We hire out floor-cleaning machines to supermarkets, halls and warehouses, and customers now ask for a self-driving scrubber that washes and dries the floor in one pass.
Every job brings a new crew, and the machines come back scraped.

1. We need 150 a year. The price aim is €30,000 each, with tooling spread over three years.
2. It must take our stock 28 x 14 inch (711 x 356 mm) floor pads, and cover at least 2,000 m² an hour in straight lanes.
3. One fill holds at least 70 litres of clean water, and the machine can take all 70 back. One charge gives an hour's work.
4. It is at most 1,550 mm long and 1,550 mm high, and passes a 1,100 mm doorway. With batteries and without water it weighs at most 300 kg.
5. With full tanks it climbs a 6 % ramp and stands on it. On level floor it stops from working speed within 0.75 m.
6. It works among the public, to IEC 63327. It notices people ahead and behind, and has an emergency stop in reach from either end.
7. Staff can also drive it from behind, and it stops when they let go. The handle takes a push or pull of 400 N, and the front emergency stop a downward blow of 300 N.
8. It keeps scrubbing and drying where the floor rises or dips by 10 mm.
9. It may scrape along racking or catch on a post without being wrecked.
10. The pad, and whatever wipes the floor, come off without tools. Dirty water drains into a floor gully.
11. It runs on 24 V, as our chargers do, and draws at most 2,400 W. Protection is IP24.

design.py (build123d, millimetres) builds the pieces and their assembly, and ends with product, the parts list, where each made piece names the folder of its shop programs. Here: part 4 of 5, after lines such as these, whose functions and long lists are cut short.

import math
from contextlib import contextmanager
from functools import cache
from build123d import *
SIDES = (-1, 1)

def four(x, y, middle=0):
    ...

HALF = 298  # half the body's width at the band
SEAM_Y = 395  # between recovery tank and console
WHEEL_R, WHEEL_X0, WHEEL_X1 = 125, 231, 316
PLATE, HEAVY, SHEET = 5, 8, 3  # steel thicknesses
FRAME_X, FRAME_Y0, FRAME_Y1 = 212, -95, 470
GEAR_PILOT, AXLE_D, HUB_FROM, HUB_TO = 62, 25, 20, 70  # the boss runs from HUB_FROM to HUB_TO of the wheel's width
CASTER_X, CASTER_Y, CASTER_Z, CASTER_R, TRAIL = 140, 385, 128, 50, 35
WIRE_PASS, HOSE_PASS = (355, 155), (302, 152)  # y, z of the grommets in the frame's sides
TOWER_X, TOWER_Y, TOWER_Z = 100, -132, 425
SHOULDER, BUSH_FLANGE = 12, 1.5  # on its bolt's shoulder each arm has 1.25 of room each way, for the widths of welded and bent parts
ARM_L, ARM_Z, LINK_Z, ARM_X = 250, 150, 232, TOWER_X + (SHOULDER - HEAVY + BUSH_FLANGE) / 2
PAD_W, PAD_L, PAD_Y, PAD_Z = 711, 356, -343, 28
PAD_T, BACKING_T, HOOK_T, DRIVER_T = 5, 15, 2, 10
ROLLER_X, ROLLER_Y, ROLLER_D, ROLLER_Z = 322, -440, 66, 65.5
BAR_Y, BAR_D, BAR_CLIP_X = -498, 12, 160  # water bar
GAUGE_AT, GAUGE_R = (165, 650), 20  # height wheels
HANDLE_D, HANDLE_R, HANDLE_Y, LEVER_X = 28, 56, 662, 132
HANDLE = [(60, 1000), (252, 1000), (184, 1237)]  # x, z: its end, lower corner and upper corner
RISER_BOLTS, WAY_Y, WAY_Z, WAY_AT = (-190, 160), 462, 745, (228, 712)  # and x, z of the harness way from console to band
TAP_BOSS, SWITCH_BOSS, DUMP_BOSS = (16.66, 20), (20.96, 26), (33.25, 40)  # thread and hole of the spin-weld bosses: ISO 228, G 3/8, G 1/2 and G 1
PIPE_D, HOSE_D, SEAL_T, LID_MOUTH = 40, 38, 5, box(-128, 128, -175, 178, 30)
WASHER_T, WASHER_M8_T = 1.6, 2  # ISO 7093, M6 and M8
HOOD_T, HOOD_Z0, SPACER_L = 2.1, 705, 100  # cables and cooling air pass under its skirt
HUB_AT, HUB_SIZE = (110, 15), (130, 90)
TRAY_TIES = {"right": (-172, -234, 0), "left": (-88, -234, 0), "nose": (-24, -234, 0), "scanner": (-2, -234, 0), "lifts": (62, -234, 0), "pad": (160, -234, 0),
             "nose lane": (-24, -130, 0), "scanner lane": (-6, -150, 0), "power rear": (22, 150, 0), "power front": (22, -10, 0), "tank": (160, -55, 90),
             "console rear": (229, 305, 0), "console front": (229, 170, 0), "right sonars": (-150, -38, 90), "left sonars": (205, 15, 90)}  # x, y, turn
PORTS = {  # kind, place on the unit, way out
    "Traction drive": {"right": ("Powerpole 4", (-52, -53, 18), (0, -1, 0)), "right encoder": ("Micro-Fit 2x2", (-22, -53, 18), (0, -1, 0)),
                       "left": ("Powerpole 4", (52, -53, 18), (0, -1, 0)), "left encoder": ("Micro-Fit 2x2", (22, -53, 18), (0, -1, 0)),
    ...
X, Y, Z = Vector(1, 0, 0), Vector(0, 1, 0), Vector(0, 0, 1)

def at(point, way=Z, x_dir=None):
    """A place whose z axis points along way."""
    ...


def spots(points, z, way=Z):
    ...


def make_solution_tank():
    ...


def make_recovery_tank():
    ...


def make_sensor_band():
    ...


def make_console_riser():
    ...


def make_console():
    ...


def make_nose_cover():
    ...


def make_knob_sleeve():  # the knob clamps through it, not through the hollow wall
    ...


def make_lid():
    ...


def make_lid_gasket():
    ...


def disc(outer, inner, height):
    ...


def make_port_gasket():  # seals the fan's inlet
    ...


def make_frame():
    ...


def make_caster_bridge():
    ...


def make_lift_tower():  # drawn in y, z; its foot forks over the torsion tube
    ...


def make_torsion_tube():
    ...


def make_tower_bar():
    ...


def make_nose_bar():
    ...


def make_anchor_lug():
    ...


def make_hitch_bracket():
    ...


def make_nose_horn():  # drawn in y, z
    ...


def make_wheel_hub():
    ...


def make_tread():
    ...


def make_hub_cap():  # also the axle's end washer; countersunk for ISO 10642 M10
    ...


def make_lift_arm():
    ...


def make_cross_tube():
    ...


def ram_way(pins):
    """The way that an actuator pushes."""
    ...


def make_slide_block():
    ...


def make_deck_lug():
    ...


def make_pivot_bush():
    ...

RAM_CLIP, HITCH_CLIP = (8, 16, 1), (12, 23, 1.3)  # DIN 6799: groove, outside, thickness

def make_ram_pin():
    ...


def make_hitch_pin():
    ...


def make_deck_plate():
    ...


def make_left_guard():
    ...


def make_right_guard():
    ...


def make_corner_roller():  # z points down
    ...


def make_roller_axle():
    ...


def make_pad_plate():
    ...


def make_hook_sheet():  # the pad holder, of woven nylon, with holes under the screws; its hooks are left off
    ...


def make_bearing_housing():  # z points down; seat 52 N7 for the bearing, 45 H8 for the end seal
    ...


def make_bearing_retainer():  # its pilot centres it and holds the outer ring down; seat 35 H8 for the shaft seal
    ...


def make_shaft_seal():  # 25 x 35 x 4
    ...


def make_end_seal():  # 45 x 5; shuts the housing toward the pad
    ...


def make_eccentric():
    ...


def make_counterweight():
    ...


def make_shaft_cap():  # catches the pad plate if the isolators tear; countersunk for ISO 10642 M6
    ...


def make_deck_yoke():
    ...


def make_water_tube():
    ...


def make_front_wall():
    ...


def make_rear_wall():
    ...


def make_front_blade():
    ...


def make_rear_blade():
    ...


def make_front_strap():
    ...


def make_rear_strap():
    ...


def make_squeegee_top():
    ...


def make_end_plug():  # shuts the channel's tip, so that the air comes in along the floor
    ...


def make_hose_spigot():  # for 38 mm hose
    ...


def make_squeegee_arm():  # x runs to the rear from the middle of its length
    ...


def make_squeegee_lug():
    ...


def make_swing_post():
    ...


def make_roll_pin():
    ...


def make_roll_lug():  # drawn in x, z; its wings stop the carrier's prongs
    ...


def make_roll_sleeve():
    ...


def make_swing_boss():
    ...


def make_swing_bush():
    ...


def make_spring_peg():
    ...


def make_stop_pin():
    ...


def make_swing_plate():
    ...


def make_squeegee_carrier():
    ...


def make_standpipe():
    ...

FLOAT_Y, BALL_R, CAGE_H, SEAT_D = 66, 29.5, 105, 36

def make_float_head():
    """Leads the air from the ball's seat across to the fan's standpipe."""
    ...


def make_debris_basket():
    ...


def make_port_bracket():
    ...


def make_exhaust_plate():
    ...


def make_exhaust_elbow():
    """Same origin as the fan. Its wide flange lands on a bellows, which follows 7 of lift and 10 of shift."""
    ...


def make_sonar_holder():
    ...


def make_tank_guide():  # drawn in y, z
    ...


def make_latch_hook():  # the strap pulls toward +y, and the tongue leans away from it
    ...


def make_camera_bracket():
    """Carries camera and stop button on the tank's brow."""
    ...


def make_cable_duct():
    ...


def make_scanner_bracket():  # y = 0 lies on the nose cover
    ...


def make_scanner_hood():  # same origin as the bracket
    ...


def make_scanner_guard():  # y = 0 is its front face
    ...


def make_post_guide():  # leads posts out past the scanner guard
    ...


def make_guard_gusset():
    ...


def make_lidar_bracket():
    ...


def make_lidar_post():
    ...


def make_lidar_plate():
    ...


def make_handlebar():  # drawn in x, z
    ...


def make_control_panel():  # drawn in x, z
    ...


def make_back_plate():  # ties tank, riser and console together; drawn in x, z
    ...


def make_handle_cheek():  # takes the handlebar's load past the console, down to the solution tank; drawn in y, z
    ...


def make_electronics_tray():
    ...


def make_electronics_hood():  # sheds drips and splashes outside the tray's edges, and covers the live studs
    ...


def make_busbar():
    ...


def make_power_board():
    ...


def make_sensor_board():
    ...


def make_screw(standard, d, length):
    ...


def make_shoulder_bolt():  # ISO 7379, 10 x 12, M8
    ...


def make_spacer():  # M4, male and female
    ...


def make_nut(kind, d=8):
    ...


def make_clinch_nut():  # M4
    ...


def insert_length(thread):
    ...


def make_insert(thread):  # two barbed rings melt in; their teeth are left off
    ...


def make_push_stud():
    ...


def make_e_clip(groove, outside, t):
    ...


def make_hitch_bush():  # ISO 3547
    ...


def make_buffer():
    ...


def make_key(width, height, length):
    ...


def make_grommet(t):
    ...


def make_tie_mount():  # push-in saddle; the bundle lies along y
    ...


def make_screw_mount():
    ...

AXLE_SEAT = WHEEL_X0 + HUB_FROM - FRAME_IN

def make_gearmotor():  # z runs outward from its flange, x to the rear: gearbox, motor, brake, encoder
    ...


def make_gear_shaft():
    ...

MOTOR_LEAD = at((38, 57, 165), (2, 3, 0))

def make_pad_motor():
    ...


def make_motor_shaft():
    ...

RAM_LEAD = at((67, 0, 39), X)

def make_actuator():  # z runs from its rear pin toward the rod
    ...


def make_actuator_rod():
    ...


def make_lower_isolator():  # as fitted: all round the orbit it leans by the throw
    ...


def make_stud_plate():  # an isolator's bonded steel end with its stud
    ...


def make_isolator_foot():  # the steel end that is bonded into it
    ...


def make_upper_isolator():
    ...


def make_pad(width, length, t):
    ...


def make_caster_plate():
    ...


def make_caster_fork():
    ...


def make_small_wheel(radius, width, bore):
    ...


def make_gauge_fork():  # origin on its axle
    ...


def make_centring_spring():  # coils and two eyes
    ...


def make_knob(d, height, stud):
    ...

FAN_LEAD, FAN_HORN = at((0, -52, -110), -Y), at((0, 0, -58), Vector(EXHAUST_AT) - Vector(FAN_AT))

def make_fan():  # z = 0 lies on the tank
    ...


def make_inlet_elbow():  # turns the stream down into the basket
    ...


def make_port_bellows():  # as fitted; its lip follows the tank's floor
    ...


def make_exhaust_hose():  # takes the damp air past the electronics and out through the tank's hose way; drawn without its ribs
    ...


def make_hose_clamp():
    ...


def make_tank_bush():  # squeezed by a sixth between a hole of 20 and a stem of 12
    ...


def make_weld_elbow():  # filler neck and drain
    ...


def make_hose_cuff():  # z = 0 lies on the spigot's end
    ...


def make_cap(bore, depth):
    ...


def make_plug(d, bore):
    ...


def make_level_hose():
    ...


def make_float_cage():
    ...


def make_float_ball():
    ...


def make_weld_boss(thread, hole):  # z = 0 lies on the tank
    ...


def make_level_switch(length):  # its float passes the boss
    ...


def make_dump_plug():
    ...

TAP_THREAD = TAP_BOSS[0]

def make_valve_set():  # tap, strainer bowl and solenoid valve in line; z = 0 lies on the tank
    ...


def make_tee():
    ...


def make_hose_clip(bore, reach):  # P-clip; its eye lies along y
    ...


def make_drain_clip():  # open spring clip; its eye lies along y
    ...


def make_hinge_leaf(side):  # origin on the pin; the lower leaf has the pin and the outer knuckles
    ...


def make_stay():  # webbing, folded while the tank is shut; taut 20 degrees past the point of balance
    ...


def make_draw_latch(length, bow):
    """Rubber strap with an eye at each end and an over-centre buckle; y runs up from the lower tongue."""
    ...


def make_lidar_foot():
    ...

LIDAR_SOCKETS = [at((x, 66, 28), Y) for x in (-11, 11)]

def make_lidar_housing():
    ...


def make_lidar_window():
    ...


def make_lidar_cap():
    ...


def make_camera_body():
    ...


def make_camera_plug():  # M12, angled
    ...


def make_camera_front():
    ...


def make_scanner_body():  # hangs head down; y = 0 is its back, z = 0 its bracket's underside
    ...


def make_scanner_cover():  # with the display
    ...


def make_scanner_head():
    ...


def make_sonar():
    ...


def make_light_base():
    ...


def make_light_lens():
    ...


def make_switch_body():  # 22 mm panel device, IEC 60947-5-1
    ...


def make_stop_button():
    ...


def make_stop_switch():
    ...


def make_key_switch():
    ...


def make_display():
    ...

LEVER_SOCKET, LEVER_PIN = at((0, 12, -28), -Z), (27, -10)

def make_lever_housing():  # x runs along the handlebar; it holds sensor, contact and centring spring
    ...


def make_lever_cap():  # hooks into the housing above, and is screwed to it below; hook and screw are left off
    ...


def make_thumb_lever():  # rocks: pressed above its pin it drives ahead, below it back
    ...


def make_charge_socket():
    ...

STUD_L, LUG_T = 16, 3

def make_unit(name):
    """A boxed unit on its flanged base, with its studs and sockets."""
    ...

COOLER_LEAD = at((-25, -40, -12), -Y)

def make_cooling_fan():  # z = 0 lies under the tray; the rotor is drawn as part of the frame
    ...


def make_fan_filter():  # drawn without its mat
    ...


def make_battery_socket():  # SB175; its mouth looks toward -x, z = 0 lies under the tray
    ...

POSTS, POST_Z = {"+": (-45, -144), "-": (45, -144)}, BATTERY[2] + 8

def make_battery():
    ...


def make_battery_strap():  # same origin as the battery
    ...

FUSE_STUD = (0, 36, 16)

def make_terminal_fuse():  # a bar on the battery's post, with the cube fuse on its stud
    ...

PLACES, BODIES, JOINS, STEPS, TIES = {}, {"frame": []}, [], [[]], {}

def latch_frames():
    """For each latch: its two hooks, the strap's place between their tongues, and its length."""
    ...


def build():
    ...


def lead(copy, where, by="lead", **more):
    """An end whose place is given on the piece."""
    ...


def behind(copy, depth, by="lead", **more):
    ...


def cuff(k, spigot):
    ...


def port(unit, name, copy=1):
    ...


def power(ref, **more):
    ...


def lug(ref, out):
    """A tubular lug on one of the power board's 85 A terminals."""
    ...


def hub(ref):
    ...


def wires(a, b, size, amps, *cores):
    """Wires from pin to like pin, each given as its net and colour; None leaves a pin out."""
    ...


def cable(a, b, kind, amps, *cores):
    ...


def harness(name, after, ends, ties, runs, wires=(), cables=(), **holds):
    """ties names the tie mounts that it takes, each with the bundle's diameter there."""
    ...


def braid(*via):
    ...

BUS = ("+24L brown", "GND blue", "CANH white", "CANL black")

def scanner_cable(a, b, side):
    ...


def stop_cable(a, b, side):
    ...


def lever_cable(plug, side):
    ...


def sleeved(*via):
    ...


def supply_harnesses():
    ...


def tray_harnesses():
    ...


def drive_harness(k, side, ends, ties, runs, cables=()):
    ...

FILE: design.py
def chassis_harnesses():
    return [
        drive_harness(1, "right", {"eye": lead("Scanner body-1", at((-40, -20, 55), -X), "M12 8"), "safety": port("Safety controller", "rear scanner")},
                      dict.fromkeys(("scanner rear", "scanner middle", "scanner front", "scanner", "scanner lane"), 5.6),
                      [braid("motor", 245, [-145, -158, 160], [-130, -142, 260], "right tower"), ["encoder", 265, [-178, -150, 165], [-150, -152, 240], "right tower"],
                       braid("right tower", 440, [-125, -160, 450], [-168, -268, 620], [-172, -270, 670], "right"), ["right", 59, "drive"], ["right", 70, "count"],
                       ["eye", 290, [-245, 415, 176], [-245, 372, 160], [-210, *WIRE_PASS], [-135, 345, 170], "scanner rear", 177, "scanner middle", 195, [-106, 0, 168], "scanner front", 220, [-130, -112, 185], [-130, -130, 260], "right tower"],
                       ["right tower", 455, [-108, -140, 440], [-10, -262, 610], [-2, -268, 665], "scanner", 87, "scanner lane", 360, [4, -60, 745], [20, 40, 755], [40, 125, 765], "safety"]],
                      [scanner_cable("safety", "eye", "REAR")]),
        drive_harness(2, "left", {}, {},
                      [braid("motor", 245, [145, -158, 160], [130, -142, 260], "left tower"), ["encoder", 265, [178, -150, 165], [150, -152, 240], "left tower"],
                       braid("left tower", 525, [108, -130, 450], [10, -170, 545], [-82, -266, 625], [-88, -270, 670], "left"), ["left", 59, "drive"], ["left", 70, "count"]]),
        harness("Pad motor", "@tray", {"motor": lead("Pad motor-1", MOTOR_LEAD), "+": lug("J3", [0.3, -1, 0]), "-": lug("J4", [-0.3, -1, 0])}, {"pad bar": 14, "pad": 14},
                [braid("motor", 275, [68, -215, 262], [74, -165, 330], "pad bar"), braid("pad bar", 365, [100, -200, 520], [156, -266, 620], [160, -270, 670], "pad"), ["pad", 35, "+"], ["pad", 31, "-"]],
                [["PAD+", "+.1", "motor.1", "16 mm2 flex red", 39], ["PAD-", "-.1", "motor.2", "16 mm2 flex black", 39]]),
        harness("Lifts", "@tray", {"deck": lead("Actuator-1", RAM_LEAD), "wipe": lead("Actuator-2", RAM_LEAD), "valve": lead("Valve set-1", at((0, 139, -68), Y), "spade 6.3"), "empty": behind("Empty switch-1", 14, "Superseal 2"),
                                   "cooler": lead("Cooling fan-1", COOLER_LEAD), **{f"j{k}": power(f"J{k}") for k in (7, 8, 9, 12, 13)}},
                {"valve rear": 5, "valve middle": 5, "valve front": 6, "valve bar": 6, "ram bar": 4, "lifts": 7},
                [["valve", 60, [252, 345, 130], "splay"], ["empty", 60, [250, 380, 144], "splay"], braid("splay", 230, [190, *WIRE_PASS], [90, 340, 172], "valve rear"),
                 braid("valve rear", 152, "valve middle", 210, [62, 10, 172], "valve front"), ["wipe", 140, [88, 22, 148], [82, -12, 152], [56, -42, 151], "valve front"],
                 braid("valve front", 300, [46, -120, 180], [44, -150, 320], "valve bar"), ["deck", 90, [-82, -154, 365], "ram bar"],
                 braid("valve bar", 335, [50, -200, 520], [62, -266, 640], "lifts"), braid("ram bar", 380, [-50, -215, 500], [55, -266, 630], "lifts"),
                 ["lifts", 90, [46, -203, 730], "j7"], ["lifts", 85, [62, -203, 730], "j8"], ["lifts", 75, [72, -205, 722], "j9"], ["lifts", 75, [82, -205, 714], "j12"],
                 ["cooler", 155, [80, -225, 645], [66, -264, 655], "lifts", 105, [105, -205, 722], "j13"]],
                wires("j7", "deck", "0.75 mm2 flex", 3, "DECK_A brown", "DECK_B blue") + wires("j8", "wipe", "0.75 mm2 flex", 3, "WIPE_A brown", "WIPE_B blue")
                + wires("j9", "valve", "0.75 mm2", 0.4, "AUX red", "VALVE violet") + wires("j12", "empty", "0.34 mm2", 0.01, "EMPTY white", "GND black")
                + wires("j13", "cooler", "0.75 mm2", 0.15, "AUX red", "GND black"),
                splay={"at": [FRAME_X + 18, *WIRE_PASS], "along": [1, 0, 0]}),
        harness("Water", "@solution tank", {"valve": lead("Valve set-1", at((-14, 122, -38), -X), "fitting"), "tee": lead("Water tee-1", Pos(0, 0, 26), "fitting")}, dict.fromkeys(("hose rear", "hose middle", "hose front", "yoke"), 10),
                [["valve", 220, [180, 302, 152], [115, 285, 165], "hose rear", 137, "hose middle", 155, "hose front", 345, [76, -140, 160], [80, -240, 202], "yoke", 215, [60, -455, 190], [10, -495, 160], "tee"]],
                cables=[{"kind": "PU hose 10x7", "d": 10, "from": "valve", "to": "tee"}]),
        harness("Suction", "@suction port", {"a": cuff(1, "Hose spigot-1"), "b": cuff(2, "Hose spigot-3")}, {},
                [["a", 835, [0, 612, 300], [0, 625, 480], [0, 570, 600], [0, 480, 620], [0, 380, 628], [0, 318, 670], "b"]], cables=[{"kind": "black corrugated hose 42x38", "d": 42, "from": "a", "to": "b"}]),
        harness("Drain", "Stay-1", {"a": cuff(3, "Weld elbow-2"), "b": behind("Drain cap-1", 2, "fitting")}, {},
                [["a", 460, [325, 530, 870], [290, 575, 970], "b"]], cables=[{"kind": "black corrugated stretch hose 42x38", "d": 42, "from": "a", "to": "b"}]),  # pulls out to 1300, for a floor drain
        harness("Nose", "@tray", {"eye": lead("Scanner body-2", at((0, 0, 76), Y), "M12 8"), "light": behind("Light bar base-1", 0, "M8 4"), "safety": port("Safety controller", "front scanner"), "j10": power("J10")},
                {"horn": 8, "nose": 8, "nose lane": 5.6},
                [["eye", 330, [-30, -505, 186], [-185, -500, 255], "horn"], ["light", 300, [-30, -515, 268], [-180, -500, 275], "horn"],
                 braid("horn", 590, [-185, -300, 295], [-160, -262, 380], [-40, -268, 600], [-24, -270, 665], "nose"), ["nose", 195, [10, -205, 730], [80, -200, 745], "j10"],
                 ["nose", 110, "nose lane", 325, [-12, -50, 748], [20, 20, 765], [50, 95, 765], "safety"]],
                wires("j10", "light", "0.5 mm2", 0.2, "AUX red", "LIGHT grey"), [scanner_cable("safety", "eye", "FRONT")]),
    ]


def sonar_harness(s, side, lengths):
    first, tie, wall = (s + 3) // 2, f"{side} sonars", s * (HALF - 18)
    y = TRAY_TIES[tie][1]
    ways = ([[s * 178, -400, 715], [s * 240, -300, 684], [wall, -120, 690], [s * 255, y - 10, 686]], [[s * 257, -185, 722], [s * 262, -110, 690], [s * 245, y - 8, 690]],
            [[s * 257, 305, 722], [s * 268, 220, 686], [s * 268, 70, 686], [s * 245, y + 2, 690]])
    ends, runs, leads = {}, [], []
    for k, (way, (outer, inner)) in enumerate(zip(ways, lengths)):
        number = 3 * first + k - 2
        ends.update({f"s{number}": behind(f"Sonar-{first + 2 * k}", 28), f"j{number}": hub(f"J{10 + number}")})
        runs.append([f"s{number}", outer, *way, tie, inner, *[[-45, y, 700]] * (s < 0), [HUB_AT[0] + s * 70, 14 * k, 722], f"j{number}"])
        leads.append({**cable(f"j{number}", f"s{number}", "3x0.14 cable", 0.01, "+5V brown", "GND blue", f"SONAR{number} black"), "d": 3})
    return harness(f"{side.title()} sonars", "@tray", ends, {tie: 6}, runs, cables=leads)


def upper_harnesses():
    duct = lambda x, y: [[x, y - 346, 1008], [x, y - 376, 910], [x, y - 404, 825], [x * 0.6, -386, 792]]
    return [
        harness("Tank", "Nose knob-2", {"data": lead("Camera plug-1", Pos(0, 0, 11), "mould"), "feed": lead("Camera plug-2", Pos(0, 0, 11), "mould"), "stop": lead("Stop switch-2", at((11, 0, -28), X)),
                                   "full": behind("Full switch-1", 14), "fan": lead("Fan-1", FAN_LEAD), "+": lug("J5", [0.5, 1, 0]), "-": lug("J6", [1, 1, 0]),
                                   "pc": port("Computer", "camera"), "j9": hub("J9"), "j10": hub("J10"), "safety": port("Safety controller", "front stop")},
                {"tank front": 11, "tank side": 14, "tank rear": 8, "tank": 14},
                [["data", 420, [-42, -298, 1052], [-22, -326, 1036], *duct(-13, 2), "tank front"], ["feed", 440, [-47, -304, 1054], [-28, -332, 1036], *duct(-15, -5), "tank front"],
                 ["stop", 518, [46, -235, 1095], [46, -290, 1056], [22, -324, 1036], *duct(14, 0), "tank front"], braid("tank front", 365, [25, -160, 803], [80, -65, 802], "tank side"),
                 ["full", 230, [-200, 100, 788], [-70, 118, 800], "tank rear"], ["fan", 170, [-88, 122, 735], [-62, 120, 795], "tank rear"], braid("tank rear", 245, [100, -40, 803], "tank side"),
                 braid("tank side", 345, [215, -55, 798], [262, -55, 748], [215, -55, 694], "tank"),
                 ["tank", 115, [90, -52, 700], "+"], ["tank", 73, "-"], ["tank", 240, [70, -50, 700], [0, -20, 742], "pc"], ["tank", 145, [105, -50, 722], [82, -35, 740], "j9"],
                 ["tank", 100, [110, -45, 715], "j10"], ["tank", 260, [118, -35, 735], [116, 40, 762], [120, 100, 760], "safety"]],
                [["FAN+", "+.1", "fan.1", "4 mm2 flex red", 19], ["FAN-", "-.1", "fan.2", "4 mm2 flex black", 19]] + wires("j10", "full", "0.25 mm2 flex", 0.01, "FULL white", "GND black"),
                [{"kind": "green Cat6", "d": 5.5, "from": "pc", "to": "data"}, cable("j9", "feed", "2x0.5 yellow cable", 0.35, *BUS[:2]), stop_cable("safety", "stop", "FRONT")]),
        harness("Console", "@handle", {"data": lead("Lidar housing-1", LIDAR_SOCKETS[0], "M12 4", exit=[0, 0, -1], keyed="D-coded"), "feed": lead("Lidar housing-1", LIDAR_SOCKETS[1], "M12 4", exit=[0, 0, -1], keyed="A-coded"),
                                       "display": behind("Display-1", 25, "Micro-Fit 2x2"), "stop": behind("Stop switch-1", 34, "spade 2.8"), "start": behind("Start button-1", 34, "spade 2.8"), "key": behind("Key switch-1", 34, "spade 2.8"),
                                       "right": lead("Lever housing-1", LEVER_SOCKET, "M8 5", exit=[1, 0, 0], row=[0, 1, 0], keyed="label"), "left": lead("Lever housing-2", LEVER_SOCKET, "M8 5", exit=[-1, 0, 0], row=[0, 1, 0], keyed="label"),
                                       "pc": port("Computer", "lidar"), **{f"j{k}": hub(f"J{k}") for k in (6, 7, 8, 17, 18)}, "safety": port("Safety controller", "rear stop")},
                {"console rear": 15, "console front": 15},
                [["data", 445, [-8, 690, 1215], [-3, 645, 1200], [20, 570, 1160], [70, 510, 1050], "trunk"], ["feed", 440, [8, 690, 1215], [3, 645, 1200], [30, 570, 1160], [78, 510, 1050], "trunk"],
                 *[[side, 460, [s * 25, 672, 1194], [s * 3, 645, 1194], [25, 570, 1150], [74, 515, 1050], "trunk"] for s, side in zip(SIDES, ("right", "left"))],
                 ["display", 320, [0, 540, 1130], "trunk"], ["stop", 300, [-45, 530, 1080], "trunk"], ["start", 260, [0, 535, 1080], "trunk"], sleeved("key", 240, [50, 535, 1085], "trunk"),
                 braid("trunk", 470, [195, 470, 870], [WAY_AT[0], WAY_Y, 800], [WAY_AT[0] + 2, WAY_Y - 15, 720], [WAY_AT[0] + 2, SEAM_Y, 698], "console rear"), ["console rear", 137, "console front"],
                 ["console front", 395, [205, 92, 696], [70, 78, 705], [15, 25, 745], "pc"], ["console front", 200, [210, 100, 722], [152, 62, 738], "j6"], sleeved("console front", 205, [208, 100, 715], [135, 65, 730], "j7"),
                 ["console front", 240, [205, 100, 712], [112, 65, 740], "j8"], ["console front", 230, [205, 90, 730], [158, 32, 745], "j17"], ["console front", 240, [208, 85, 725], [160, 15, 745], "j18"],
                 ["console front", 215, [222, 115, 720], [150, 125, 762], "safety"]],
                [["KEY_A", "j7.1", "key.1", "0.5 mm2 orange", 0.01], ["KEY_B", "j7.2", "key.2", "0.5 mm2 orange", 0.01], ["+24L", "j7.3", "key.3", "0.5 mm2 red", 0.01], ["AUTO", "j7.4", "key.4", "0.5 mm2 grey", 0.01],
                 ["+24L", "j7.5", "start.1", "0.5 mm2 red", 0.01], ["RESET", "j7.6", "start.2", "0.5 mm2 pink", 0.01]],
                [{"kind": "black Cat6", "d": 5.5, "from": "pc", "to": "data"}, {"kind": "2x0.5 cable", "from": "j8", "to": "feed", "cores": [["+24L", "1", "1", "brown", 0.4], ["GND", "2", "3", "blue", 0.4]]},
                 cable("j6", "display", "4x0.34 twisted-pair cable", 0.15, *BUS), stop_cable("safety", "stop", "REAR"), lever_cable("j17", "right"), lever_cable("j18", "left")],
                trunk={"at": [95, 490, 970], "along": [0.5, -0.2, -1]}),
    ]


def harnesses():
    sonars = [sonar_harness(-1, "right", [(565, 240), (280, 250), (495, 255)]), sonar_harness(1, "left", [(565, 90), (275, 85), (380, 85)])]
    return supply_harnesses() + tray_harnesses() + chassis_harnesses() + sonars + upper_harnesses()


def copies(piece, shape):
    return [where * shape for where in PLACES[piece]]


if __name__ == "__main__":
    build()
    assembly = Compound(children=[
        *copies("Frame", make_frame()),  # Frame
        *copies("Caster bridge", make_caster_bridge()),  # Caster bridge
        *copies("Torsion tube", make_torsion_tube()),  # Torsion tube
        *copies("Lift tower", make_lift_tower()),  # Lift tower
        *copies("Tower bar", make_tower_bar()),  # Tower bar
        *copies("Anchor lug", make_anchor_lug()),  # Anchor lug
        *copies("Hitch bracket", make_hitch_bracket()),  # Hitch bracket
        *copies("Nose horn", make_nose_horn()),  # Nose horn
        *copies("Nose bar", make_nose_bar()),  # Nose bar
        *copies("Wheel hub", make_wheel_hub()),  # Wheel hub
        *copies("Tread", make_tread()),  # Tread
        *copies("Hub cap", make_hub_cap()),  # Hub cap
        *copies("Cross tube", make_cross_tube()),  # Cross tube
        *copies("Deck lug", make_deck_lug()),  # Deck lug
        *copies("Slide block", make_slide_block()),  # Slide block
        *copies("Lift arm", make_lift_arm()),  # Lift arm
        *copies("Pivot bush", make_pivot_bush()),  # Pivot bush
        *copies("Ram pin", make_ram_pin()),  # Ram pin
        *copies("Hitch pin", make_hitch_pin()),  # Hitch pin
        *copies("Deck plate", make_deck_plate()),  # Deck plate
        *copies("Right guard", make_right_guard()),  # Right guard
        *copies("Left guard", make_left_guard()),  # Left guard
        *copies("Deck yoke", make_deck_yoke()),  # Deck yoke
        *copies("Roller axle", make_roller_axle()),  # Roller axle
        *copies("Corner roller", make_corner_roller()),  # Corner roller
        *copies("Water tube", make_water_tube()),  # Water tube
        *copies("Counterweight", make_counterweight()),  # Counterweight
        *copies("Eccentric", make_eccentric()),  # Eccentric
        *copies("Shaft cap", make_shaft_cap()),  # Shaft cap
        *copies("Pad plate", make_pad_plate()),  # Pad plate
        *copies("Hook sheet", make_hook_sheet()),  # Hook sheet
        *copies("Bearing housing", make_bearing_housing()),  # Bearing housing
        *copies("Bearing retainer", make_bearing_retainer()),  # Bearing retainer
        *copies("Squeegee arm", make_squeegee_arm()),  # Squeegee arm
        *copies("Squeegee lug", make_squeegee_lug()),  # Squeegee lug
        *copies("Swing post", make_swing_post()),  # Swing post
        *copies("Spring peg", make_spring_peg()),  # Spring peg
        *copies("Swing plate", make_swing_plate()),  # Swing plate
        *copies("Stop pin", make_stop_pin()),  # Stop pin
        *copies("Swing boss", make_swing_boss()),  # Swing boss
        *copies("Swing bush", make_swing_bush()),  # Swing bush
        *copies("Roll lug", make_roll_lug()),  # Roll lug
        *copies("Roll pin", make_roll_pin()),  # Roll pin
        *copies("Roll sleeve", make_roll_sleeve()),  # Roll sleeve
        *copies("Squeegee carrier", make_squeegee_carrier()),  # Squeegee carrier
        *copies("Squeegee top", make_squeegee_top()),  # Squeegee top
        *copies("Front wall", make_front_wall()),  # Front wall
        *copies("Rear wall", make_rear_wall()),  # Rear wall
        *copies("Hose spigot", make_hose_spigot()),  # Hose spigot
        *copies("End plug", make_end_plug()),  # End plug
        *copies("Front blade", make_front_blade()),  # Front blade
        *copies("Rear blade", make_rear_blade()),  # Rear blade
        *copies("Front strap", make_front_strap()),  # Front strap
        *copies("Rear strap", make_rear_strap()),  # Rear strap
        *copies("Solution tank", make_solution_tank()),  # Solution tank
        *copies("Sensor band", make_sensor_band()),  # Sensor band
        *copies("Sonar holder", make_sonar_holder()),  # Sonar holder
        *copies("Electronics tray", make_electronics_tray()),  # Electronics tray
        *copies("Electronics hood", make_electronics_hood()),  # Electronics hood
        *copies("Busbar", make_busbar()),  # Busbar
        *copies("Power board", make_power_board()),  # Power board
        *copies("Sensor board", make_sensor_board()),  # Sensor board
        *copies("Console", make_console()),  # Console
        *copies("Console riser", make_console_riser()),  # Console riser
        *copies("Control panel", make_control_panel()),  # Control panel
        *copies("Handlebar", make_handlebar()),  # Handlebar
        *copies("Lidar bracket", make_lidar_bracket()),  # Lidar bracket
        *copies("Lidar post", make_lidar_post()),  # Lidar post
        *copies("Lidar plate", make_lidar_plate()),  # Lidar plate
        *copies("Port bracket", make_port_bracket()),  # Port bracket
        *copies("Exhaust plate", make_exhaust_plate()),  # Exhaust plate
        *copies("Exhaust elbow", make_exhaust_elbow()),  # Exhaust elbow
        *copies("Port gasket", make_port_gasket()),  # Port gasket
        *copies("Back plate", make_back_plate()),  # Back plate
        *copies("Handle cheek", make_handle_cheek()),  # Handle cheek
        *copies("Scanner guard", make_scanner_guard()),  # Scanner guard
        *copies("Guard gusset", make_guard_gusset()),  # Guard gusset
        *copies("Post guide", make_post_guide()),  # Post guide
        *copies("Knob sleeve", make_knob_sleeve()),  # Knob sleeve
        *copies("Nose cover", make_nose_cover()),  # Nose cover
        *copies("Scanner bracket", make_scanner_bracket()),  # Scanner bracket
        *copies("Scanner hood", make_scanner_hood()),  # Scanner hood
        *copies("Recovery tank", make_recovery_tank()),  # Recovery tank
        *copies("Standpipe", make_standpipe()),  # Standpipe
        *copies("Float head", make_float_head()),  # Float head
        *copies("Debris basket", make_debris_basket()),  # Debris basket
        *copies("Camera bracket", make_camera_bracket()),  # Camera bracket
        *copies("Cable duct", make_cable_duct()),  # Cable duct
        *copies("Lid gasket", make_lid_gasket()),  # Lid gasket
        *copies("Lid", make_lid()),  # Lid
        *copies("Tank guide", make_tank_guide()),  # Tank guide
        *copies("Latch hook", make_latch_hook()),  # Latch hook
        *copies("Gearmotor", make_gearmotor()),  # Gearmotor
        *copies("Gearmotor shaft", make_gear_shaft()),  # Gearmotor shaft
        *copies("Axle key", make_key(8, 7, 40)),  # Axle key
        *copies("Caster plate", make_caster_plate()),  # Caster plate
        *copies("Caster fork", make_caster_fork()),  # Caster fork
        *copies("Caster wheel", make_small_wheel(CASTER_R, 32, 12.1)),  # Caster wheel
        *copies("Shoulder bolt", make_shoulder_bolt()),  # Shoulder bolt
        *copies("Lock nut M8", make_nut("lock")),  # Lock nut M8
        *copies("Weld nut M8", make_nut("weld")),  # Weld nut M8
        *copies("Clinch nut", make_clinch_nut()),  # Clinch nut
        *copies("Hitch bush", make_hitch_bush()),  # Hitch bush
        *copies("Hitch clip", make_e_clip(*HITCH_CLIP)),  # Hitch clip
        *copies("Buffer", make_buffer()),  # Buffer
        *copies("Tank bush", make_tank_bush()),  # Tank bush
        *copies("Bar clip", make_hose_clip(BAR_D, 16)),  # Bar clip
        *copies("Port bellows", make_port_bellows()),  # Port bellows
        *copies("Exhaust hose", make_exhaust_hose()),  # Exhaust hose
        *copies("Hose clamp", make_hose_clamp()),  # Hose clamp
        *copies("Thin nut M8", make_nut("thin")),  # Thin nut M8
        *copies("Lock nut M6", make_nut("lock", 6)),  # Lock nut M6
        *copies("Washer M6", disc(18, 6.4, 1.6)),  # Washer M6
        *copies("Washer M8", disc(24, 8.4, WASHER_M8_T)),  # Washer M8
        *copies("Washer M10", disc(30, 10.5, 2.5)),  # Washer M10
        *copies("E-clip", make_e_clip(*RAM_CLIP)),  # E-clip
        *copies("Actuator", make_actuator()),  # Actuator
        *copies("Actuator rod", make_actuator_rod()),  # Actuator rod
        *copies("Pad motor", make_pad_motor()),  # Pad motor
        *copies("Pad motor shaft", make_motor_shaft()),  # Pad motor shaft
        *copies("Motor key", make_key(5, 5, 25)),  # Motor key
        *copies("Bearing outer ring", disc(52, 34, 15)),  # Bearing outer ring
        *copies("Bearing inner ring", disc(33.6, 25, 15)),  # Bearing inner ring
        *copies("Shaft seal", make_shaft_seal()),  # Shaft seal
        *copies("End seal", make_end_seal()),  # End seal
        *copies("Upper isolator", make_upper_isolator()),  # Upper isolator
        *copies("Mount stud", make_stud_plate()),  # Mount stud
        *copies("Lower isolator", make_lower_isolator()),  # Lower isolator
        *copies("Isolator stud", make_stud_plate()),  # Isolator stud
        *copies("Isolator foot", make_isolator_foot()),  # Isolator foot
        *copies("Backing pad", make_pad(PAD_W - 8, PAD_L - 8, BACKING_T)),  # Backing pad
        *copies("Hook tape", make_pad(660, 300, 1)),  # Hook tape
        *copies("Scrub pad", make_pad(PAD_W, PAD_L, PAD_T)),  # Scrub pad
        *copies("Water tee", make_tee()),  # Water tee
        *copies("Water plug", make_plug(BAR_D, BAR_D - 2)),  # Water plug
        *copies("Centring spring", make_centring_spring()),  # Centring spring
        *copies("Gauge fork", make_gauge_fork()),  # Gauge fork
        *copies("Gauge wheel", make_small_wheel(GAUGE_R, 16, 6.1)),  # Gauge wheel
        *copies("Squeegee knob", make_knob(46, 30, 16)),  # Squeegee knob
        *copies("Nose knob", make_knob(28, 24, 55)),  # Nose knob
        *copies("Tie mount", make_tie_mount()),  # Tie mount
        *copies("Screw mount", make_screw_mount()),  # Screw mount
        *copies("Grommet", make_grommet(PLATE)),  # Grommet
        *copies("Insert M6", make_insert(6)),  # Insert M6
        *copies("Insert M8", make_insert(8)),  # Insert M8
        *copies("Weld elbow", make_weld_elbow()),  # Weld elbow
        *copies("Filler cap", make_cap(HOSE_D - 1, 16)),  # Filler cap
        *copies("Level hose", make_level_hose()),  # Level hose
        *copies("Empty switch", make_level_switch(45)),  # Empty switch
        *copies("Full switch", make_level_switch(215)),  # Full switch
        *copies("Valve set", make_valve_set()),  # Valve set
        *copies("Tap boss", make_weld_boss(*TAP_BOSS)),  # Tap boss
        *copies("Switch boss", make_weld_boss(*SWITCH_BOSS)),  # Switch boss
        *copies("Dump boss", make_weld_boss(*DUMP_BOSS)),  # Dump boss
        *copies("Dump plug", make_dump_plug()),  # Dump plug
        *copies("Cord clip", make_hose_clip(22, 42)),  # Cord clip
        *copies("Drain clip", make_drain_clip()),  # Drain clip
        *copies("Drain cap", make_cap(45, 45)),  # Drain cap
        *copies("Battery", make_battery()),  # Battery
        *copies("Battery strap", make_battery_strap()),  # Battery strap
        *copies("Terminal fuse", make_terminal_fuse()),  # Terminal fuse
        *copies("Battery socket", make_battery_socket()),  # Battery socket
        *copies("Sonar", make_sonar()),  # Sonar
        *copies("Tapping screw", make_screw("TAPPING", 3.5, 13)),  # Tapping screw
        *copies("Standoff", disc(4.2, 3, 10)),  # Standoff
        *copies("Traction drive", make_unit("Traction drive")),  # Traction drive
        *copies("Computer", make_unit("Computer")),  # Computer
        *copies("Converter", make_unit("Converter")),  # Converter
        *copies("Safety controller", make_unit("Safety controller")),  # Safety controller
        *copies("Fuse box", make_unit("Fuse box")),  # Fuse box
        *copies("Contactor", make_unit("Contactor")),  # Contactor
        *copies("Precharge resistor", make_unit("Precharge resistor")),  # Precharge resistor
        *copies("Cooling fan", make_cooling_fan()),  # Cooling fan
        *copies("Fan filter", make_fan_filter()),  # Fan filter
        *copies("Hood spacer", make_spacer()),  # Hood spacer
        *copies("Sealing washer", disc(14, 4.2, 1.5)),  # Sealing washer
        *copies("Handle plug", make_plug(HANDLE_D, HANDLE_D - 4)),  # Handle plug
        *copies("Display", make_display()),  # Display
        *copies("Start button", make_switch_body()),  # Start button
        *copies("Key switch", make_key_switch()),  # Key switch
        *copies("Stop switch", make_stop_switch()),  # Stop switch
        *copies("Stop button", make_stop_button()),  # Stop button
        *copies("Charge socket", make_charge_socket()),  # Charge socket
        *copies("Lever housing", make_lever_housing()),  # Lever housing
        *copies("Lever cap", make_lever_cap()),  # Lever cap
        *copies("Thumb lever", make_thumb_lever()),  # Thumb lever
        *copies("Lidar foot", make_lidar_foot()),  # Lidar foot
        *copies("Lidar housing", make_lidar_housing()),  # Lidar housing
        *copies("Lidar window", make_lidar_window()),  # Lidar window
        *copies("Lidar cap", make_lidar_cap()),  # Lidar cap
        *copies("Scanner body", make_scanner_body()),  # Scanner body
        *copies("Scanner cover", make_scanner_cover()),  # Scanner cover
        *copies("Push stud", make_push_stud()),  # Push stud
        *copies("Scanner head", make_scanner_head()),  # Scanner head
        *copies("Light bar base", make_light_base()),  # Light bar base
        *copies("Light bar lens", make_light_lens()),  # Light bar lens
        *copies("Camera body", make_camera_body()),  # Camera body
        *copies("Camera front", make_camera_front()),  # Camera front
        *copies("Float ball", make_float_ball()),  # Float ball
        *copies("Float cage", make_float_cage()),  # Float cage
        *copies("Inlet elbow", make_inlet_elbow()),  # Inlet elbow
        *copies("Pipe bush", disc(47.5, PIPE_D - 2, 20)),  # Pipe bush
        *copies("Fan", make_fan()),  # Fan
        *copies("Hinge lower leaf", make_hinge_leaf(-1)),  # Hinge lower leaf
        *copies("Hinge upper leaf", make_hinge_leaf(1)),  # Hinge upper leaf
        *copies("Front latch", make_draw_latch(latch_frames()[0][2], 9)),  # Front latch
        *copies("Rear latch", make_draw_latch(latch_frames()[1][2], 1)),  # Rear latch
        *copies("Stay", make_stay()),  # Stay
        *copies("Camera plug", make_camera_plug()),  # Camera plug
        *copies("Hose cuff", make_hose_cuff()),  # Hose cuff
        *copies("Black screw M4x6", make_screw("ISO7380", 4, 6)),  # Black screw M4x6
        *copies("Black screw M5x12", make_screw("ISO7380", 5, 12)),  # Black screw M5x12
        *copies("Black screw M6x8", make_screw("ISO7380", 6, 8)),  # Black screw M6x8
        *copies("Black screw M6x12", make_screw("ISO7380", 6, 12)),  # Black screw M6x12
        *copies("Bolt M6x16", make_screw("ISO4017", 6, 16)),  # Bolt M6x16
        *copies("Bolt M8x12", make_screw("ISO4017", 8, 12)),  # Bolt M8x12
        *copies("Bolt M8x16", make_screw("ISO4017", 8, 16)),  # Bolt M8x16
        *copies("Screw M3x8", make_screw("ISO7380", 3, 8)),  # Screw M3x8
        *copies("Screw M4x10", make_screw("ISO7380", 4, 10)),  # Screw M4x10
        *copies("Screw M4x35", make_screw("ISO7380", 4, 35)),  # Screw M4x35
        *copies("Screw M5x10", make_screw("ISO7380", 5, 10)),  # Screw M5x10
        *copies("Screw M5x12", make_screw("ISO7380", 5, 12)),  # Screw M5x12

        *copies("Screw M6x8", make_screw("ISO7380", 6, 8)),  # Screw M6x8
        *copies("Screw M6x12", make_screw("ISO7380", 6, 12)),  # Screw M6x12
        *copies("Screw M6x16", make_screw("ISO7380", 6, 16)),  # Screw M6x16
        *copies("Screw M6x20", make_screw("ISO7380", 6, 20)),  # Screw M6x20
        *copies("Screw M6x30", make_screw("ISO7380", 6, 30)),  # Screw M6x30
        *copies("Screw M8x16", make_screw("ISO7380", 8, 16)),  # Screw M8x16
        *copies("Screw M8x20", make_screw("ISO7380", 8, 20)),  # Screw M8x20
        *copies("Screw M10x16", make_screw("ISO7380", 10, 16)),  # Screw M10x16
        *copies("Sunk screw M5x12", make_screw("ISO10642", 5, 12)),  # Sunk screw M5x12
        *copies("Sunk screw M6x20", make_screw("ISO10642", 6, 20)),  # Sunk screw M6x20
        *copies("Sunk screw M6x25", make_screw("ISO10642", 6, 25)),  # Sunk screw M6x25
        *copies("Sunk screw M8x20", make_screw("ISO10642", 8, 20)),  # Sunk screw M8x20
        *copies("Sunk screw M10x25", make_screw("ISO10642", 10, 25)),  # Sunk screw M10x25
    ])

    STEEL, S355, STAINLESS, SHEET_AL, BAR_AL, ACETAL = "mild steel S235", "structural steel S355", "stainless steel 304", "aluminium 5052-H32", "aluminium 6061-T6", "acetal (POM)"
    GREY, GLOSS, BLACK, AMBER = "#45484d plastic", "#1f2125 plastic", "black plastic", "#c3a468 rubber"
    COAT, GREY_COAT, BRIGHT = "#1d1e21 paint", "#35373b paint", "stainless steel"
    GEARMOTOR = "right-angle gear motor 24 V 300 W, 3000 rpm, 40:1, with 0.6 N m spring brake and 1024-line encoder"
    PAD_MOTOR = "permanent-magnet motor 24 V 39 A, 750 W at 2250 rpm"
    ACTUATOR = "self-locking linear actuator 24 V 3 A, 2500 N, 5 mm/s, stroke 50, with adjustable end switches and a long clevis"
    CASTER, GAUGE = "swivel caster 100 x 32, 150 kg", "fixed stem caster 40 x 16, M8"
    HINGE, STOP = "stainless hinge 60 x 90", "two-channel emergency stop switch 22 mm with clamp nut"
    LIDAR, SCANNER = "360 degree navigation lidar 24 V 10 W", "safety laser scanner 270 degrees, 24 V 6 W"
    DEPTH_CAMERA, LIGHT = "time-of-flight 3D camera 24 V 8 W with angled plugs", "LED light bar 250, 24 V 4 W"
    ISOLATOR = "waisted rubber spring mount 40, free length 25, 45 Shore A, M8 stud and M8 inside"
    MOUNT = "rubber mount 40 x 20, 70 Shore A, two M8 studs"
    BEARING = "sealed ball bearing 6205-2RS, 25 x 52 x 15"
    LEVER = "clamp-on thumb throttle for a 28 bar, sprung to the middle, 5 V Hall output and hold-to-run contact"
    BALL_LIFT = round(CAGE_H - 10 - BALL_R - math.sqrt(BALL_R ** 2 - (SEAT_D / 2) ** 2), 1)
    PITCH = {4: 0.7, 5: 0.8, 6: 1, 8: 1.25, 10: 1.5, TAP_THREAD: 1.337, SWITCH_BOSS[0]: 1.814, DUMP_BOSS[0]: 2.309}

    def tapped(d, depth, places):
        return [{"male": False, "d": d, "pitch": PITCH[d], "from": list(p.position), "to": list((p * Pos(0, 0, -depth)).position)} for p in places]

    def stud(d, z0, z1, x=0, y=0):
        return [{"male": True, "d": d, "pitch": PITCH[d], "from": [x, y, z0], "to": [x, y, z1]}]

    def terminals(unit):
        return [t for kind, (x, y, z), _ in PORTS[unit].values() if kind.startswith("ring") for t in stud(int(kind[-1]), z, z + STUD_L, x, y)]

    def joint(name, base, moves, point, axis, kind="hinge", **more):
        return {"name": name, "type": kind, "on": base, "moves": moves, "at": list(point), "axis": list(axis), **more}

    def ram_joints(name, arm, pins, travel, slot):
        a, b = (Vector(0, *p) for p in pins)
        return [joint(f"{name} actuator pivot", "frame", f"{name} actuator", a, X),
                joint(f"{name} lift", f"{name} actuator", f"{name} rod", b, -ram_way(pins), "slide", range=travel),
                joint(f"{name} float", arm, f"{name} block", b, ram_way(pins), "slide", range=[0, slot], after={f"{name} lift": travel[0]}, holds_by="load")]

    def side_joints(s, side):
        return [joint(f"{side} drive", "frame", f"{side} wheel", (s * WHEEL_X0, 0, WHEEL_R), X),
                joint(f"{side} swivel", "frame", f"{side} caster", (s * CASTER_X, CASTER_Y, CASTER_Z - 6), Z),
                joint(f"{side} caster axle", f"{side} caster", f"{side} caster wheel", (s * CASTER_X, CASTER_Y + TRAIL, CASTER_R), X),
                joint(f"{side} link pivot", "frame", f"{side} link", (s * ARM_X, TOWER_Y, LINK_Z), X),
                joint(f"{side} roller axle", "deck", f"{side} roller", (s * ROLLER_X, ROLLER_Y, ROLLER_Z + 12), Z),
                joint(f"{side} gauge axle", "squeegee", f"{side} gauge wheel", (s * GAUGE_AT[0], GAUGE_AT[1], GAUGE_R), X),
                joint(f"{side} throttle", "frame", f"{side} lever", (s * LEVER_X, HANDLE_Y + LEVER_PIN[0], HANDLE[2][1] + LEVER_PIN[1]), X, range=[-12, 12], holds_by=[f"{part}-{(s + 3) // 2}" for part in ("Lever housing", "Thumb lever")])]

    product = {
        "name": "Autonomous orbital floor scrubber",
        "yearly": 150,
        "pieces": {
            "Frame": {"folder": "frame", "material": STEEL, "finish": COAT},
            "Caster bridge": {"folder": "caster_bridge", "material": STEEL, "finish": COAT},
            "Torsion tube": {"folder": "torsion_tube", "material": STEEL, "finish": COAT},
            "Lift tower": {"folder": "lift_tower", "material": STEEL, "finish": COAT},
            "Tower bar": {"folder": "tower_bar", "material": STEEL, "finish": COAT},
            "Anchor lug": {"folder": "anchor_lug", "material": STEEL, "finish": COAT},
            "Hitch bracket": {"folder": "hitch_bracket", "material": STEEL, "finish": COAT},
            "Nose horn": {"folder": "nose_horn", "material": STEEL, "finish": COAT},
            "Nose bar": {"folder": "nose_bar", "material": STEEL, "finish": COAT},
            "Wheel hub": {"folder": "wheel_hub", "material": "aluminium A356", "finish": "#77787b paint"},
            "Tread": {"folder": "tread", "material": "rubber NR", "finish": "#8e222c rubber"},
            "Hub cap": {"folder": "hub_cap", "material": BAR_AL, "finish": "aluminium"},
            "Cross tube": {"folder": "cross_tube", "material": STEEL, "finish": COAT},
            "Deck lug": {"folder": "deck_lug", "material": STEEL, "finish": COAT},
            "Slide block": {"folder": "slide_block", "material": ACETAL, "finish": "white plastic"},
            "Lift arm": {"folder": "lift_arm", "material": STEEL, "finish": COAT},
            "Pivot bush": {"folder": "pivot_bush", "material": ACETAL, "finish": "white plastic"},
            "Ram pin": {"folder": "ram_pin", "material": "stainless steel 303", "finish": BRIGHT},
            "Hitch pin": {"folder": "hitch_pin", "material": "stainless steel 303", "finish": BRIGHT},
            "Deck plate": {"folder": "deck_plate", "material": STEEL, "finish": COAT},
            "Right guard": {"folder": "right_guard", "material": STEEL, "finish": COAT},
            "Left guard": {"folder": "left_guard", "material": STEEL, "finish": COAT},
            "Deck yoke": {"folder": "deck_yoke", "material": STEEL, "finish": COAT},
            "Roller axle": {"folder": "roller_axle", "material": "stainless steel 303", "finish": BRIGHT},
            "Corner roller": {"folder": "corner_roller", "material": ACETAL, "finish": "#77797b plastic"},
            "Water tube": {"folder": "water_tube", "material": STAINLESS, "finish": BRIGHT},
            "Counterweight": {"folder": "counterweight", "material": STEEL, "finish": "zinc steel"},
            "Eccentric": {"folder": "eccentric", "material": "steel C45", "finish": "blackened steel"},
            "Shaft cap": {"folder": "shaft_cap", "material": "stainless steel 303", "finish": BRIGHT},
            "Pad plate": {"folder": "pad_plate", "material": BAR_AL, "finish": "#2b2c2e anodised aluminium"},
            "Hook sheet": {"folder": "hook_sheet", "material": "fabric", "finish": "black fabric"},
            "Bearing housing": {"folder": "bearing_housing", "material": BAR_AL, "finish": "aluminium"},
            "Bearing retainer": {"folder": "bearing_retainer", "material": BAR_AL, "finish": "aluminium"},
            "Squeegee arm": {"folder": "squeegee_arm", "material": STEEL, "finish": COAT},
            "Squeegee lug": {"folder": "squeegee_lug", "material": STEEL, "finish": COAT},
            "Swing post": {"folder": "swing_post", "material": STAINLESS, "finish": BRIGHT},
            "Spring peg": {"folder": "spring_peg", "material": STAINLESS, "finish": BRIGHT},
            "Swing plate": {"folder": "swing_plate", "material": S355, "finish": COAT},
            "Stop pin": {"folder": "stop_pin", "material": S355, "finish": COAT},
            "Swing boss": {"folder": "swing_boss", "material": STEEL, "finish": COAT},
            "Swing bush": {"folder": "swing_bush", "material": ACETAL, "finish": "white plastic"},
            "Roll lug": {"folder": "roll_lug", "material": STEEL, "finish": COAT},
            "Roll pin": {"folder": "roll_pin", "material": STAINLESS, "finish": BRIGHT},
            "Roll sleeve": {"folder": "roll_sleeve", "material": STEEL, "finish": COAT},
            "Squeegee carrier": {"folder": "squeegee_carrier", "material": S355, "finish": COAT},
            "Squeegee top": {"folder": "squeegee_top", "material": STAINLESS, "finish": GREY_COAT},
            "Front wall": {"folder": "front_wall", "material": STAINLESS, "finish": GREY_COAT},
            "Rear wall": {"folder": "rear_wall", "material": STAINLESS, "finish": GREY_COAT},
            "Hose spigot": {"folder": "hose_spigot", "material": STAINLESS, "finish": GREY_COAT},
            "End plug": {"folder": "end_plug", "material": "rubber NR", "finish": AMBER},
            "Front blade": {"folder": "front_blade", "material": "rubber NR", "finish": AMBER},
            "Rear blade": {"folder": "rear_blade", "material": "rubber NR", "finish": AMBER},
            "Front strap": {"folder": "front_strap", "material": STAINLESS, "finish": GREY_COAT},
            "Rear strap": {"folder": "rear_strap", "material": STAINLESS, "finish": GREY_COAT},
            "Solution tank": {"folder": "solution_tank", "material": "HDPE", "finish": GREY},
            "Sensor band": {"folder": "sensor_band", "material": "HDPE", "finish": GLOSS},
            "Sonar holder": {"folder": "sonar_holder", "material": "PA12", "finish": GLOSS},
            "Electronics tray": {"folder": "electronics_tray", "material": SHEET_AL, "finish": "aluminium"},
            "Electronics hood": {"folder": "electronics_hood", "material": "ABS V0", "finish": BLACK},
            "Busbar": {"folder": "busbar", "material": "copper", "finish": "tin"},
            "Power board": {"folder": "power_board", "material": "FR4", "finish": "green"},
            "Sensor board": {"folder": "sensor_board", "material": "FR4", "finish": "green"},
            "Console": {"folder": "console", "material": "HDPE", "finish": GREY},
            "Console riser": {"folder": "console_riser", "material": "HDPE", "finish": GLOSS},
            "Control panel": {"folder": "control_panel", "material": STEEL, "finish": COAT},
            "Handlebar": {"folder": "handlebar", "material": STEEL, "finish": COAT},
            "Lidar bracket": {"folder": "lidar_bracket", "material": STEEL, "finish": COAT},
            "Lidar post": {"folder": "lidar_post", "material": ACETAL, "finish": BLACK},
            "Lidar plate": {"folder": "lidar_plate", "material": STEEL, "finish": COAT},
            "Port bracket": {"folder": "port_bracket", "material": STAINLESS, "finish": GREY_COAT},
            "Exhaust plate": {"folder": "exhaust_plate", "material": STAINLESS, "finish": GREY_COAT},
            "Exhaust elbow": {"folder": "exhaust_elbow", "material": "PA12", "finish": BLACK},
            "Port gasket": {"folder": "port_gasket", "material": "foam", "finish": "black foam"},
            "Back plate": {"folder": "back_plate", "material": STEEL, "finish": COAT},
            "Handle cheek": {"folder": "handle_cheek", "material": STEEL, "finish": COAT},
            "Scanner guard": {"folder": "scanner_guard", "material": STEEL, "finish": COAT},
            "Guard gusset": {"folder": "guard_gusset", "material": STEEL, "finish": COAT},
            "Post guide": {"folder": "post_guide", "material": STEEL, "finish": COAT},
            "Knob sleeve": {"folder": "knob_sleeve", "material": STAINLESS, "finish": BRIGHT},
            "Nose cover": {"folder": "nose_cover", "material": "HDPE", "finish": GLOSS},
            "Scanner bracket": {"folder": "scanner_bracket", "material": STEEL, "finish": COAT},
            "Scanner hood": {"folder": "scanner_hood", "material": "PA12", "finish": GLOSS},
            "Recovery tank": {"folder": "recovery_tank", "material": "HDPE", "finish": GREY},
            "Standpipe": {"folder": "standpipe", "material": "HDPE", "finish": BLACK},
            "Float head": {"folder": "float_head", "material": "PA12", "finish": BLACK},
            "Debris basket": {"folder": "debris_basket", "material": STAINLESS, "finish": BRIGHT},
            "Camera bracket": {"folder": "camera_bracket", "material": STEEL, "finish": COAT},
            "Cable duct": {"folder": "cable_duct", "material": "PA12", "finish": GLOSS},
            "Lid gasket": {"folder": "lid_gasket", "material": "foam", "finish": "black foam"},
            "Lid": {"folder": "lid", "material": "ABS", "finish": "#4a443f plastic"},
            "Tank guide": {"folder": "tank_guide", "material": STEEL, "finish": COAT},
            "Latch hook": {"folder": "latch_hook", "material": STAINLESS, "finish": COAT},
            "Gearmotor": {"bought": GEARMOTOR, "finish": "black paint", "material": "aluminium A380", "grams": 6900, "threads": tapped(8, 16, spots(four(38, 38), 0))},
            "Gearmotor shaft": {"bought": GEARMOTOR, "finish": "steel", "material": "steel C45", "grams": 700, "threads": tapped(10, 22, [Pos(0, 0, AXLE_SEAT + HUB_TO - HUB_FROM - 1)])},
            "Axle key": {"bought": "parallel key DIN 6885 B 8x7x40", "finish": "steel", "material": "steel C45", "grams": 18},
            "Caster plate": {"bought": CASTER, "finish": "zinc steel", "material": STEEL, "grams": 350},
            "Caster fork": {"bought": CASTER, "finish": "zinc steel", "material": STEEL, "grams": 400},
            "Caster wheel": {"bought": CASTER, "finish": "grey plastic", "material": "PA6", "grams": 260},
            "Shoulder bolt": {"bought": "shoulder screw ISO 7379 10x12 M8", "finish": BRIGHT, "material": STAINLESS, "grams": 23, "threads": stud(8, -SHOULDER, -SHOULDER - 13)},
            "Lock nut M8": {"bought": "ISO7040 M8", "finish": BRIGHT, "material": STAINLESS},
            "Weld nut M8": {"bought": "weld nut DIN 929 M8", "finish": COAT, "material": STEEL, "grams": 5, "threads": tapped(8, 6.5, [Pos(0, 0, 6.5)])},
            "Clinch nut": {"bought": "CLINCH M4"},
            "Hitch bush": {"bought": "flanged bronze-backed PTFE bush 16 x 18 x 12", "finish": "bronze", "material": "phosphor bronze", "grams": 7},
            "Hitch clip": {"bought": "DIN6799 12", "finish": BRIGHT},
            "Buffer": {"bought": "push-in rubber buffer 20 x 3", "finish": "black rubber", "material": "rubber EPDM", "grams": 1.5},
            "Tank bush": {"bought": "top-hat sealing grommet 20 x 12", "finish": "black rubber", "material": "rubber EPDM", "grams": 5},
            "Bar clip": {"bought": "stainless P-clip 12", "finish": BRIGHT, "material": STAINLESS, "grams": 6},
            "Port bellows": {"bought": "rubber bellows cup 68 with a neck for 38, free height 38", "finish": "black rubber", "material": "rubber EPDM", "grams": 16},
            "Exhaust hose": {"bought": "corrugated vacuum hose 38 with a soft cuff, 440 long", "finish": "black rubber", "material": "TPE", "grams": 130},
            "Hose clamp": {"bought": "worm-drive hose clip 32 to 50", "finish": BRIGHT, "material": STAINLESS, "grams": 20},
            "Thin nut M8": {"bought": "ISO4035 M8", "finish": BRIGHT, "material": STAINLESS},
            "Lock nut M6": {"bought": "ISO7040 M6", "finish": BRIGHT, "material": STAINLESS},
            "Washer M6": {"bought": "large washer ISO 7093 M6", "finish": BRIGHT, "material": STAINLESS, "grams": 3},
            "Washer M8": {"bought": "large washer ISO 7093 M8", "finish": BRIGHT, "material": STAINLESS, "grams": 6},
            "Washer M10": {"bought": "large washer ISO 7093 M10", "finish": BRIGHT, "material": STAINLESS, "grams": 12},
            "E-clip": {"bought": "DIN6799 8", "finish": BRIGHT},
            "Actuator": {"bought": ACTUATOR, "finish": BLACK, "material": "PA6-GF30", "grams": 950},
            "Actuator rod": {"bought": ACTUATOR, "finish": BRIGHT, "material": STAINLESS, "grams": 200},
            "Pad motor": {"bought": PAD_MOTOR, "finish": "black paint", "material": STEEL, "grams": 8900},
            "Pad motor shaft": {"bought": PAD_MOTOR, "finish": "steel", "material": "steel C45", "grams": 110, "threads": tapped(6, 17, [at((0, 0, -35), -Z)])},
            "Motor key": {"bought": "parallel key DIN 6885 B 5x5x25", "finish": "steel", "material": "steel C45", "grams": 5},
            "Bearing outer ring": {"bought": BEARING, "finish": "steel", "material": "bearing steel 100Cr6", "grams": 88},
            "Bearing inner ring": {"bought": BEARING, "finish": "steel", "material": "bearing steel 100Cr6", "grams": 42},
            "Shaft seal": {"bought": "shaft seal 25 x 35 x 4", "finish": "black rubber", "material": "rubber NBR", "grams": 3},
            "End seal": {"bought": "end cover seal 45 x 5", "finish": "black rubber", "material": "rubber NBR", "grams": 6},
            "Upper isolator": {"bought": MOUNT, "finish": "black rubber", "material": "rubber NR", "grams": 23},
            "Mount stud": {"bought": MOUNT, "finish": "zinc steel", "material": STEEL, "grams": 26, "threads": stud(8, 0, 16)},
            "Lower isolator": {"bought": ISOLATOR, "finish": "black rubber", "material": "rubber NR", "grams": 24},
            "Isolator stud": {"bought": ISOLATOR, "finish": "zinc steel", "material": STEEL, "grams": 26, "threads": stud(8, 0, 16)},
            "Isolator foot": {"bought": ISOLATOR, "finish": "zinc steel", "material": STEEL, "grams": 23, "threads": tapped(8, 11, [at((0, 0, 0), -Z)])},
            "Backing pad": {"bought": "white non-woven backing pad 28 x 14 inch", "finish": "#b5afa2 felt", "material": "felt", "grams": 400},
            "Hook tape": {"bought": "double-sided hook tape 300, 660 long", "finish": "black fabric", "material": "fabric", "grams": 80},
            "Scrub pad": {"bought": "maroon non-woven floor pad 28 x 14 inch", "finish": "#7b4540 felt", "material": "felt", "grams": 220},
            "Water tee": {"bought": "push-fit tee 12 x 10 x 12", "finish": BLACK, "material": ACETAL, "grams": 15},
            "Water plug": {"bought": "ribbed rubber tube plug 12", "finish": "black rubber", "material": "rubber EPDM", "grams": 1},
            "Centring spring": {"bought": "extension spring 2 x 12 with eyes, free length 80", "finish": BRIGHT, "material": "stainless spring steel 301", "grams": 26, "flexible": True},
            "Gauge fork": {"bought": GAUGE, "finish": BRIGHT, "material": STAINLESS, "grams": 45, "threads": stud(8, 27, 57)},
            "Gauge wheel": {"bought": GAUGE, "finish": "grey plastic", "material": "PA6", "grams": 28},
            "Squeegee knob": {"bought": "star knob 46 with steel stud M8x16", "finish": BLACK, "material": "PA6-GF30", "grams": 38, "threads": stud(8, 0, -16)},
            "Nose knob": {"bought": "star knob 28 with steel stud M8x55", "finish": BLACK, "material": "PA6-GF30", "grams": 32, "threads": stud(8, 0, -55)},
            "Tie mount": {"bought": "barbed fir-tree cable tie mount for 6.5 hole", "finish": BLACK, "material": "PA6", "grams": 1},
            "Screw mount": {"bought": "screw-on cable tie mount", "finish": BLACK, "material": "PA6", "grams": 2},
            "Grommet": {"bought": "grommet 25 x 5", "finish": "black rubber", "material": "rubber EPDM", "grams": 3},
            "Insert M6": {"bought": "knurled brass heat-set insert M6", "finish": "brass", "material": "brass C360", "grams": 9, "threads": tapped(6, insert_length(6), [Location()])},
            "Insert M8": {"bought": "knurled brass heat-set insert M8", "finish": "brass", "material": "brass C360", "grams": 12, "threads": tapped(8, insert_length(8), [Location()])},
            "Weld elbow": {"bought": "spin-weld elbow 40", "finish": GREY, "material": "HDPE", "grams": 35},
            "Filler cap": {"bought": "vented rubber cap 38", "finish": "black rubber", "material": "rubber EPDM", "grams": 15},
            "Level hose": {"bought": "sight hose 12 x 9 with push-in elbows", "finish": "clear", "material": "PVC", "grams": 30},
            "Empty switch": {"bought": "reed float switch G 1/2 with bonded seal and sealed plug, stem 45", "finish": "white plastic", "material": "PP", "grams": 25, "threads": stud(SWITCH_BOSS[0], -3, 7)},
            "Full switch": {"bought": "reed float switch G 1/2 with bonded seal, stem 215", "finish": "white plastic", "material": "PP", "grams": 45, "threads": stud(SWITCH_BOSS[0], -3, 7)},
            "Valve set": {"bought": "tap, strainer and solenoid valve 24 V 10 W in line, 3/8 inch", "finish": "grey plastic", "material": "PP", "grams": 520, "threads": stud(TAP_THREAD, -3, 7)},
            "Tap boss": {"bought": "spin-weld boss G 3/8", "finish": GREY, "material": "HDPE", "grams": 2, "threads": tapped(TAP_BOSS[0], 10, [at((0, 0, -3), -Z)])},
            "Switch boss": {"bought": "spin-weld boss G 1/2", "finish": GREY, "material": "HDPE", "grams": 3, "threads": tapped(SWITCH_BOSS[0], 10, [at((0, 0, -3), -Z)])},
            "Dump boss": {"bought": "spin-weld boss G 1", "finish": GREY, "material": "HDPE", "grams": 6, "threads": tapped(DUMP_BOSS[0], 10, [at((0, 0, -3), -Z)])},
            "Dump plug": {"bought": "wing plug G 1 with bonded seal", "finish": BLACK, "material": "PP", "grams": 19, "threads": stud(DUMP_BOSS[0], -3, 7)},
            "Cord clip": {"bought": "P-clip 22", "finish": BLACK, "material": "PA6", "grams": 5},
            "Drain clip": {"bought": "open spring clip 54", "finish": BLACK, "material": "PA6", "grams": 11},
            "Drain cap": {"bought": "drain hose cuff 38 with pinch neck and tethered cap", "finish": BLACK, "material": "PVC", "grams": 60},
            "Battery": {"bought": "AGM traction battery 12 V 140 Ah with handles", "finish": "#3d4045 plastic", "material": "PP", "grams": 42000, "threads": [t for xy in POSTS.values() for t in stud(8, POST_Z, POST_Z + STUD_L, *xy)]},
            "Battery strap": {"bought": "webbing strap 25 with cam buckle and two eyelets", "finish": "black fabric", "material": "fabric", "grams": 70},
            "Terminal fuse": {"bought": "battery terminal fuse 125 A, 58 V, on its post bar", "finish": "red plastic", "material": "copper", "grams": 75, "threads": stud(8, FUSE_STUD[2], FUSE_STUD[2] + STUD_L, *FUSE_STUD[:2])},
            "Battery socket": {"bought": "battery connector SB175 with crimp contacts for 50 mm2", "finish": "red plastic", "material": "PC", "grams": 180},
            "Sonar": {"bought": "ultrasonic sensor 16 mm, 5 V 10 mA, with lead", "finish": BLACK, "material": "PBT-GF30", "grams": 15},
            "Tapping screw": {"bought": "TAPPING 3.5x13", "finish": BRIGHT, "material": STAINLESS},
            "Standoff": {"bought": "STANDOFF M3x10"},
            "Traction drive": {"bought": "two-channel servo drive 24 V, limited to 2 x 15 A and to 30 A for 10 s, with brake outputs, safe torque off and CAN", "finish": "blue paint", "material": BAR_AL, "grams": 650,
                               "threads": terminals("Traction drive")},
            "Computer": {"bought": "fanless computer 24 V 35 W with Ethernet switch, radio and inertial sensor", "finish": "dark grey paint", "material": BAR_AL, "grams": 1400},
            "Converter": {"bought": "isolated DC/DC converter 24 V to 24 V 100 W with enable input", "finish": "aluminium", "material": BAR_AL, "grams": 250},
            "Safety controller": {"bought": "two-channel safety controller 24 V 3 W", "finish": "yellow plastic", "material": "PC-ABS V0", "grams": 300},
            "Fuse box": {"bought": "fuse box 32 V with 150 A plus and minus bars: 20 A charge, 7.5 A logic", "finish": BLACK, "material": "PBT-GF30 V0", "grams": 350, "threads": terminals("Fuse box")},
            "Contactor": {"bought": "DC contactor 150 A, coil 24 V 5 W, with mirror contact and pole taps", "finish": BLACK, "material": "PBT-GF30 V0", "grams": 400, "threads": terminals("Contactor")},
            "Precharge resistor": {"bought": "aluminium-housed resistor 10 ohm 25 W with leads", "finish": "aluminium", "material": BAR_AL, "grams": 20},
            "Cooling fan": {"bought": "axial fan 80 x 25, 24 V 3 W, IP55", "finish": BLACK, "material": "PBT-GF30", "grams": 85},
            "Fan filter": {"bought": "finger guard 80 with filter mat", "finish": BLACK, "material": "PA6", "grams": 15},
            "Hood spacer": {"bought": "hexagon spacer M4 x 100, male and female", "finish": "aluminium", "material": BAR_AL, "grams": 15, "threads": stud(4, 0, -8) + tapped(4, 10, [Pos(0, 0, SPACER_L)])},
            "Sealing washer": {"bought": "bonded sealing washer 4 x 14", "finish": BRIGHT, "material": STAINLESS, "grams": 1.2},
            "Handle plug": {"bought": "ribbed rubber tube plug 28", "finish": "black rubber", "material": "rubber EPDM", "grams": 6},
            "Display": {"bought": "panel touch display 4.3 inch, 24 V 3 W, CAN, snap-in", "finish": BLACK, "material": "PC-ABS", "grams": 260},
            "Start button": {"bought": "push button 22 mm with clamp nut, start and reset", "finish": "green plastic", "material": "PA6", "grams": 35},
            "Key switch": {"bought": "key switch 22 mm with clamp nut: off, manual, automatic", "finish": "chrome", "material": "zinc", "grams": 70},
            "Stop switch": {"bought": STOP, "finish": "yellow plastic", "material": "PA6", "grams": 40},
            "Stop button": {"bought": STOP, "finish": "#b5202c plastic", "material": "PA6", "grams": 10},
            "Charge socket": {"bought": "charging socket 24 V 20 A with clamp nut, and a contact that the plug opens", "finish": BLACK, "material": "PA6", "grams": 45},
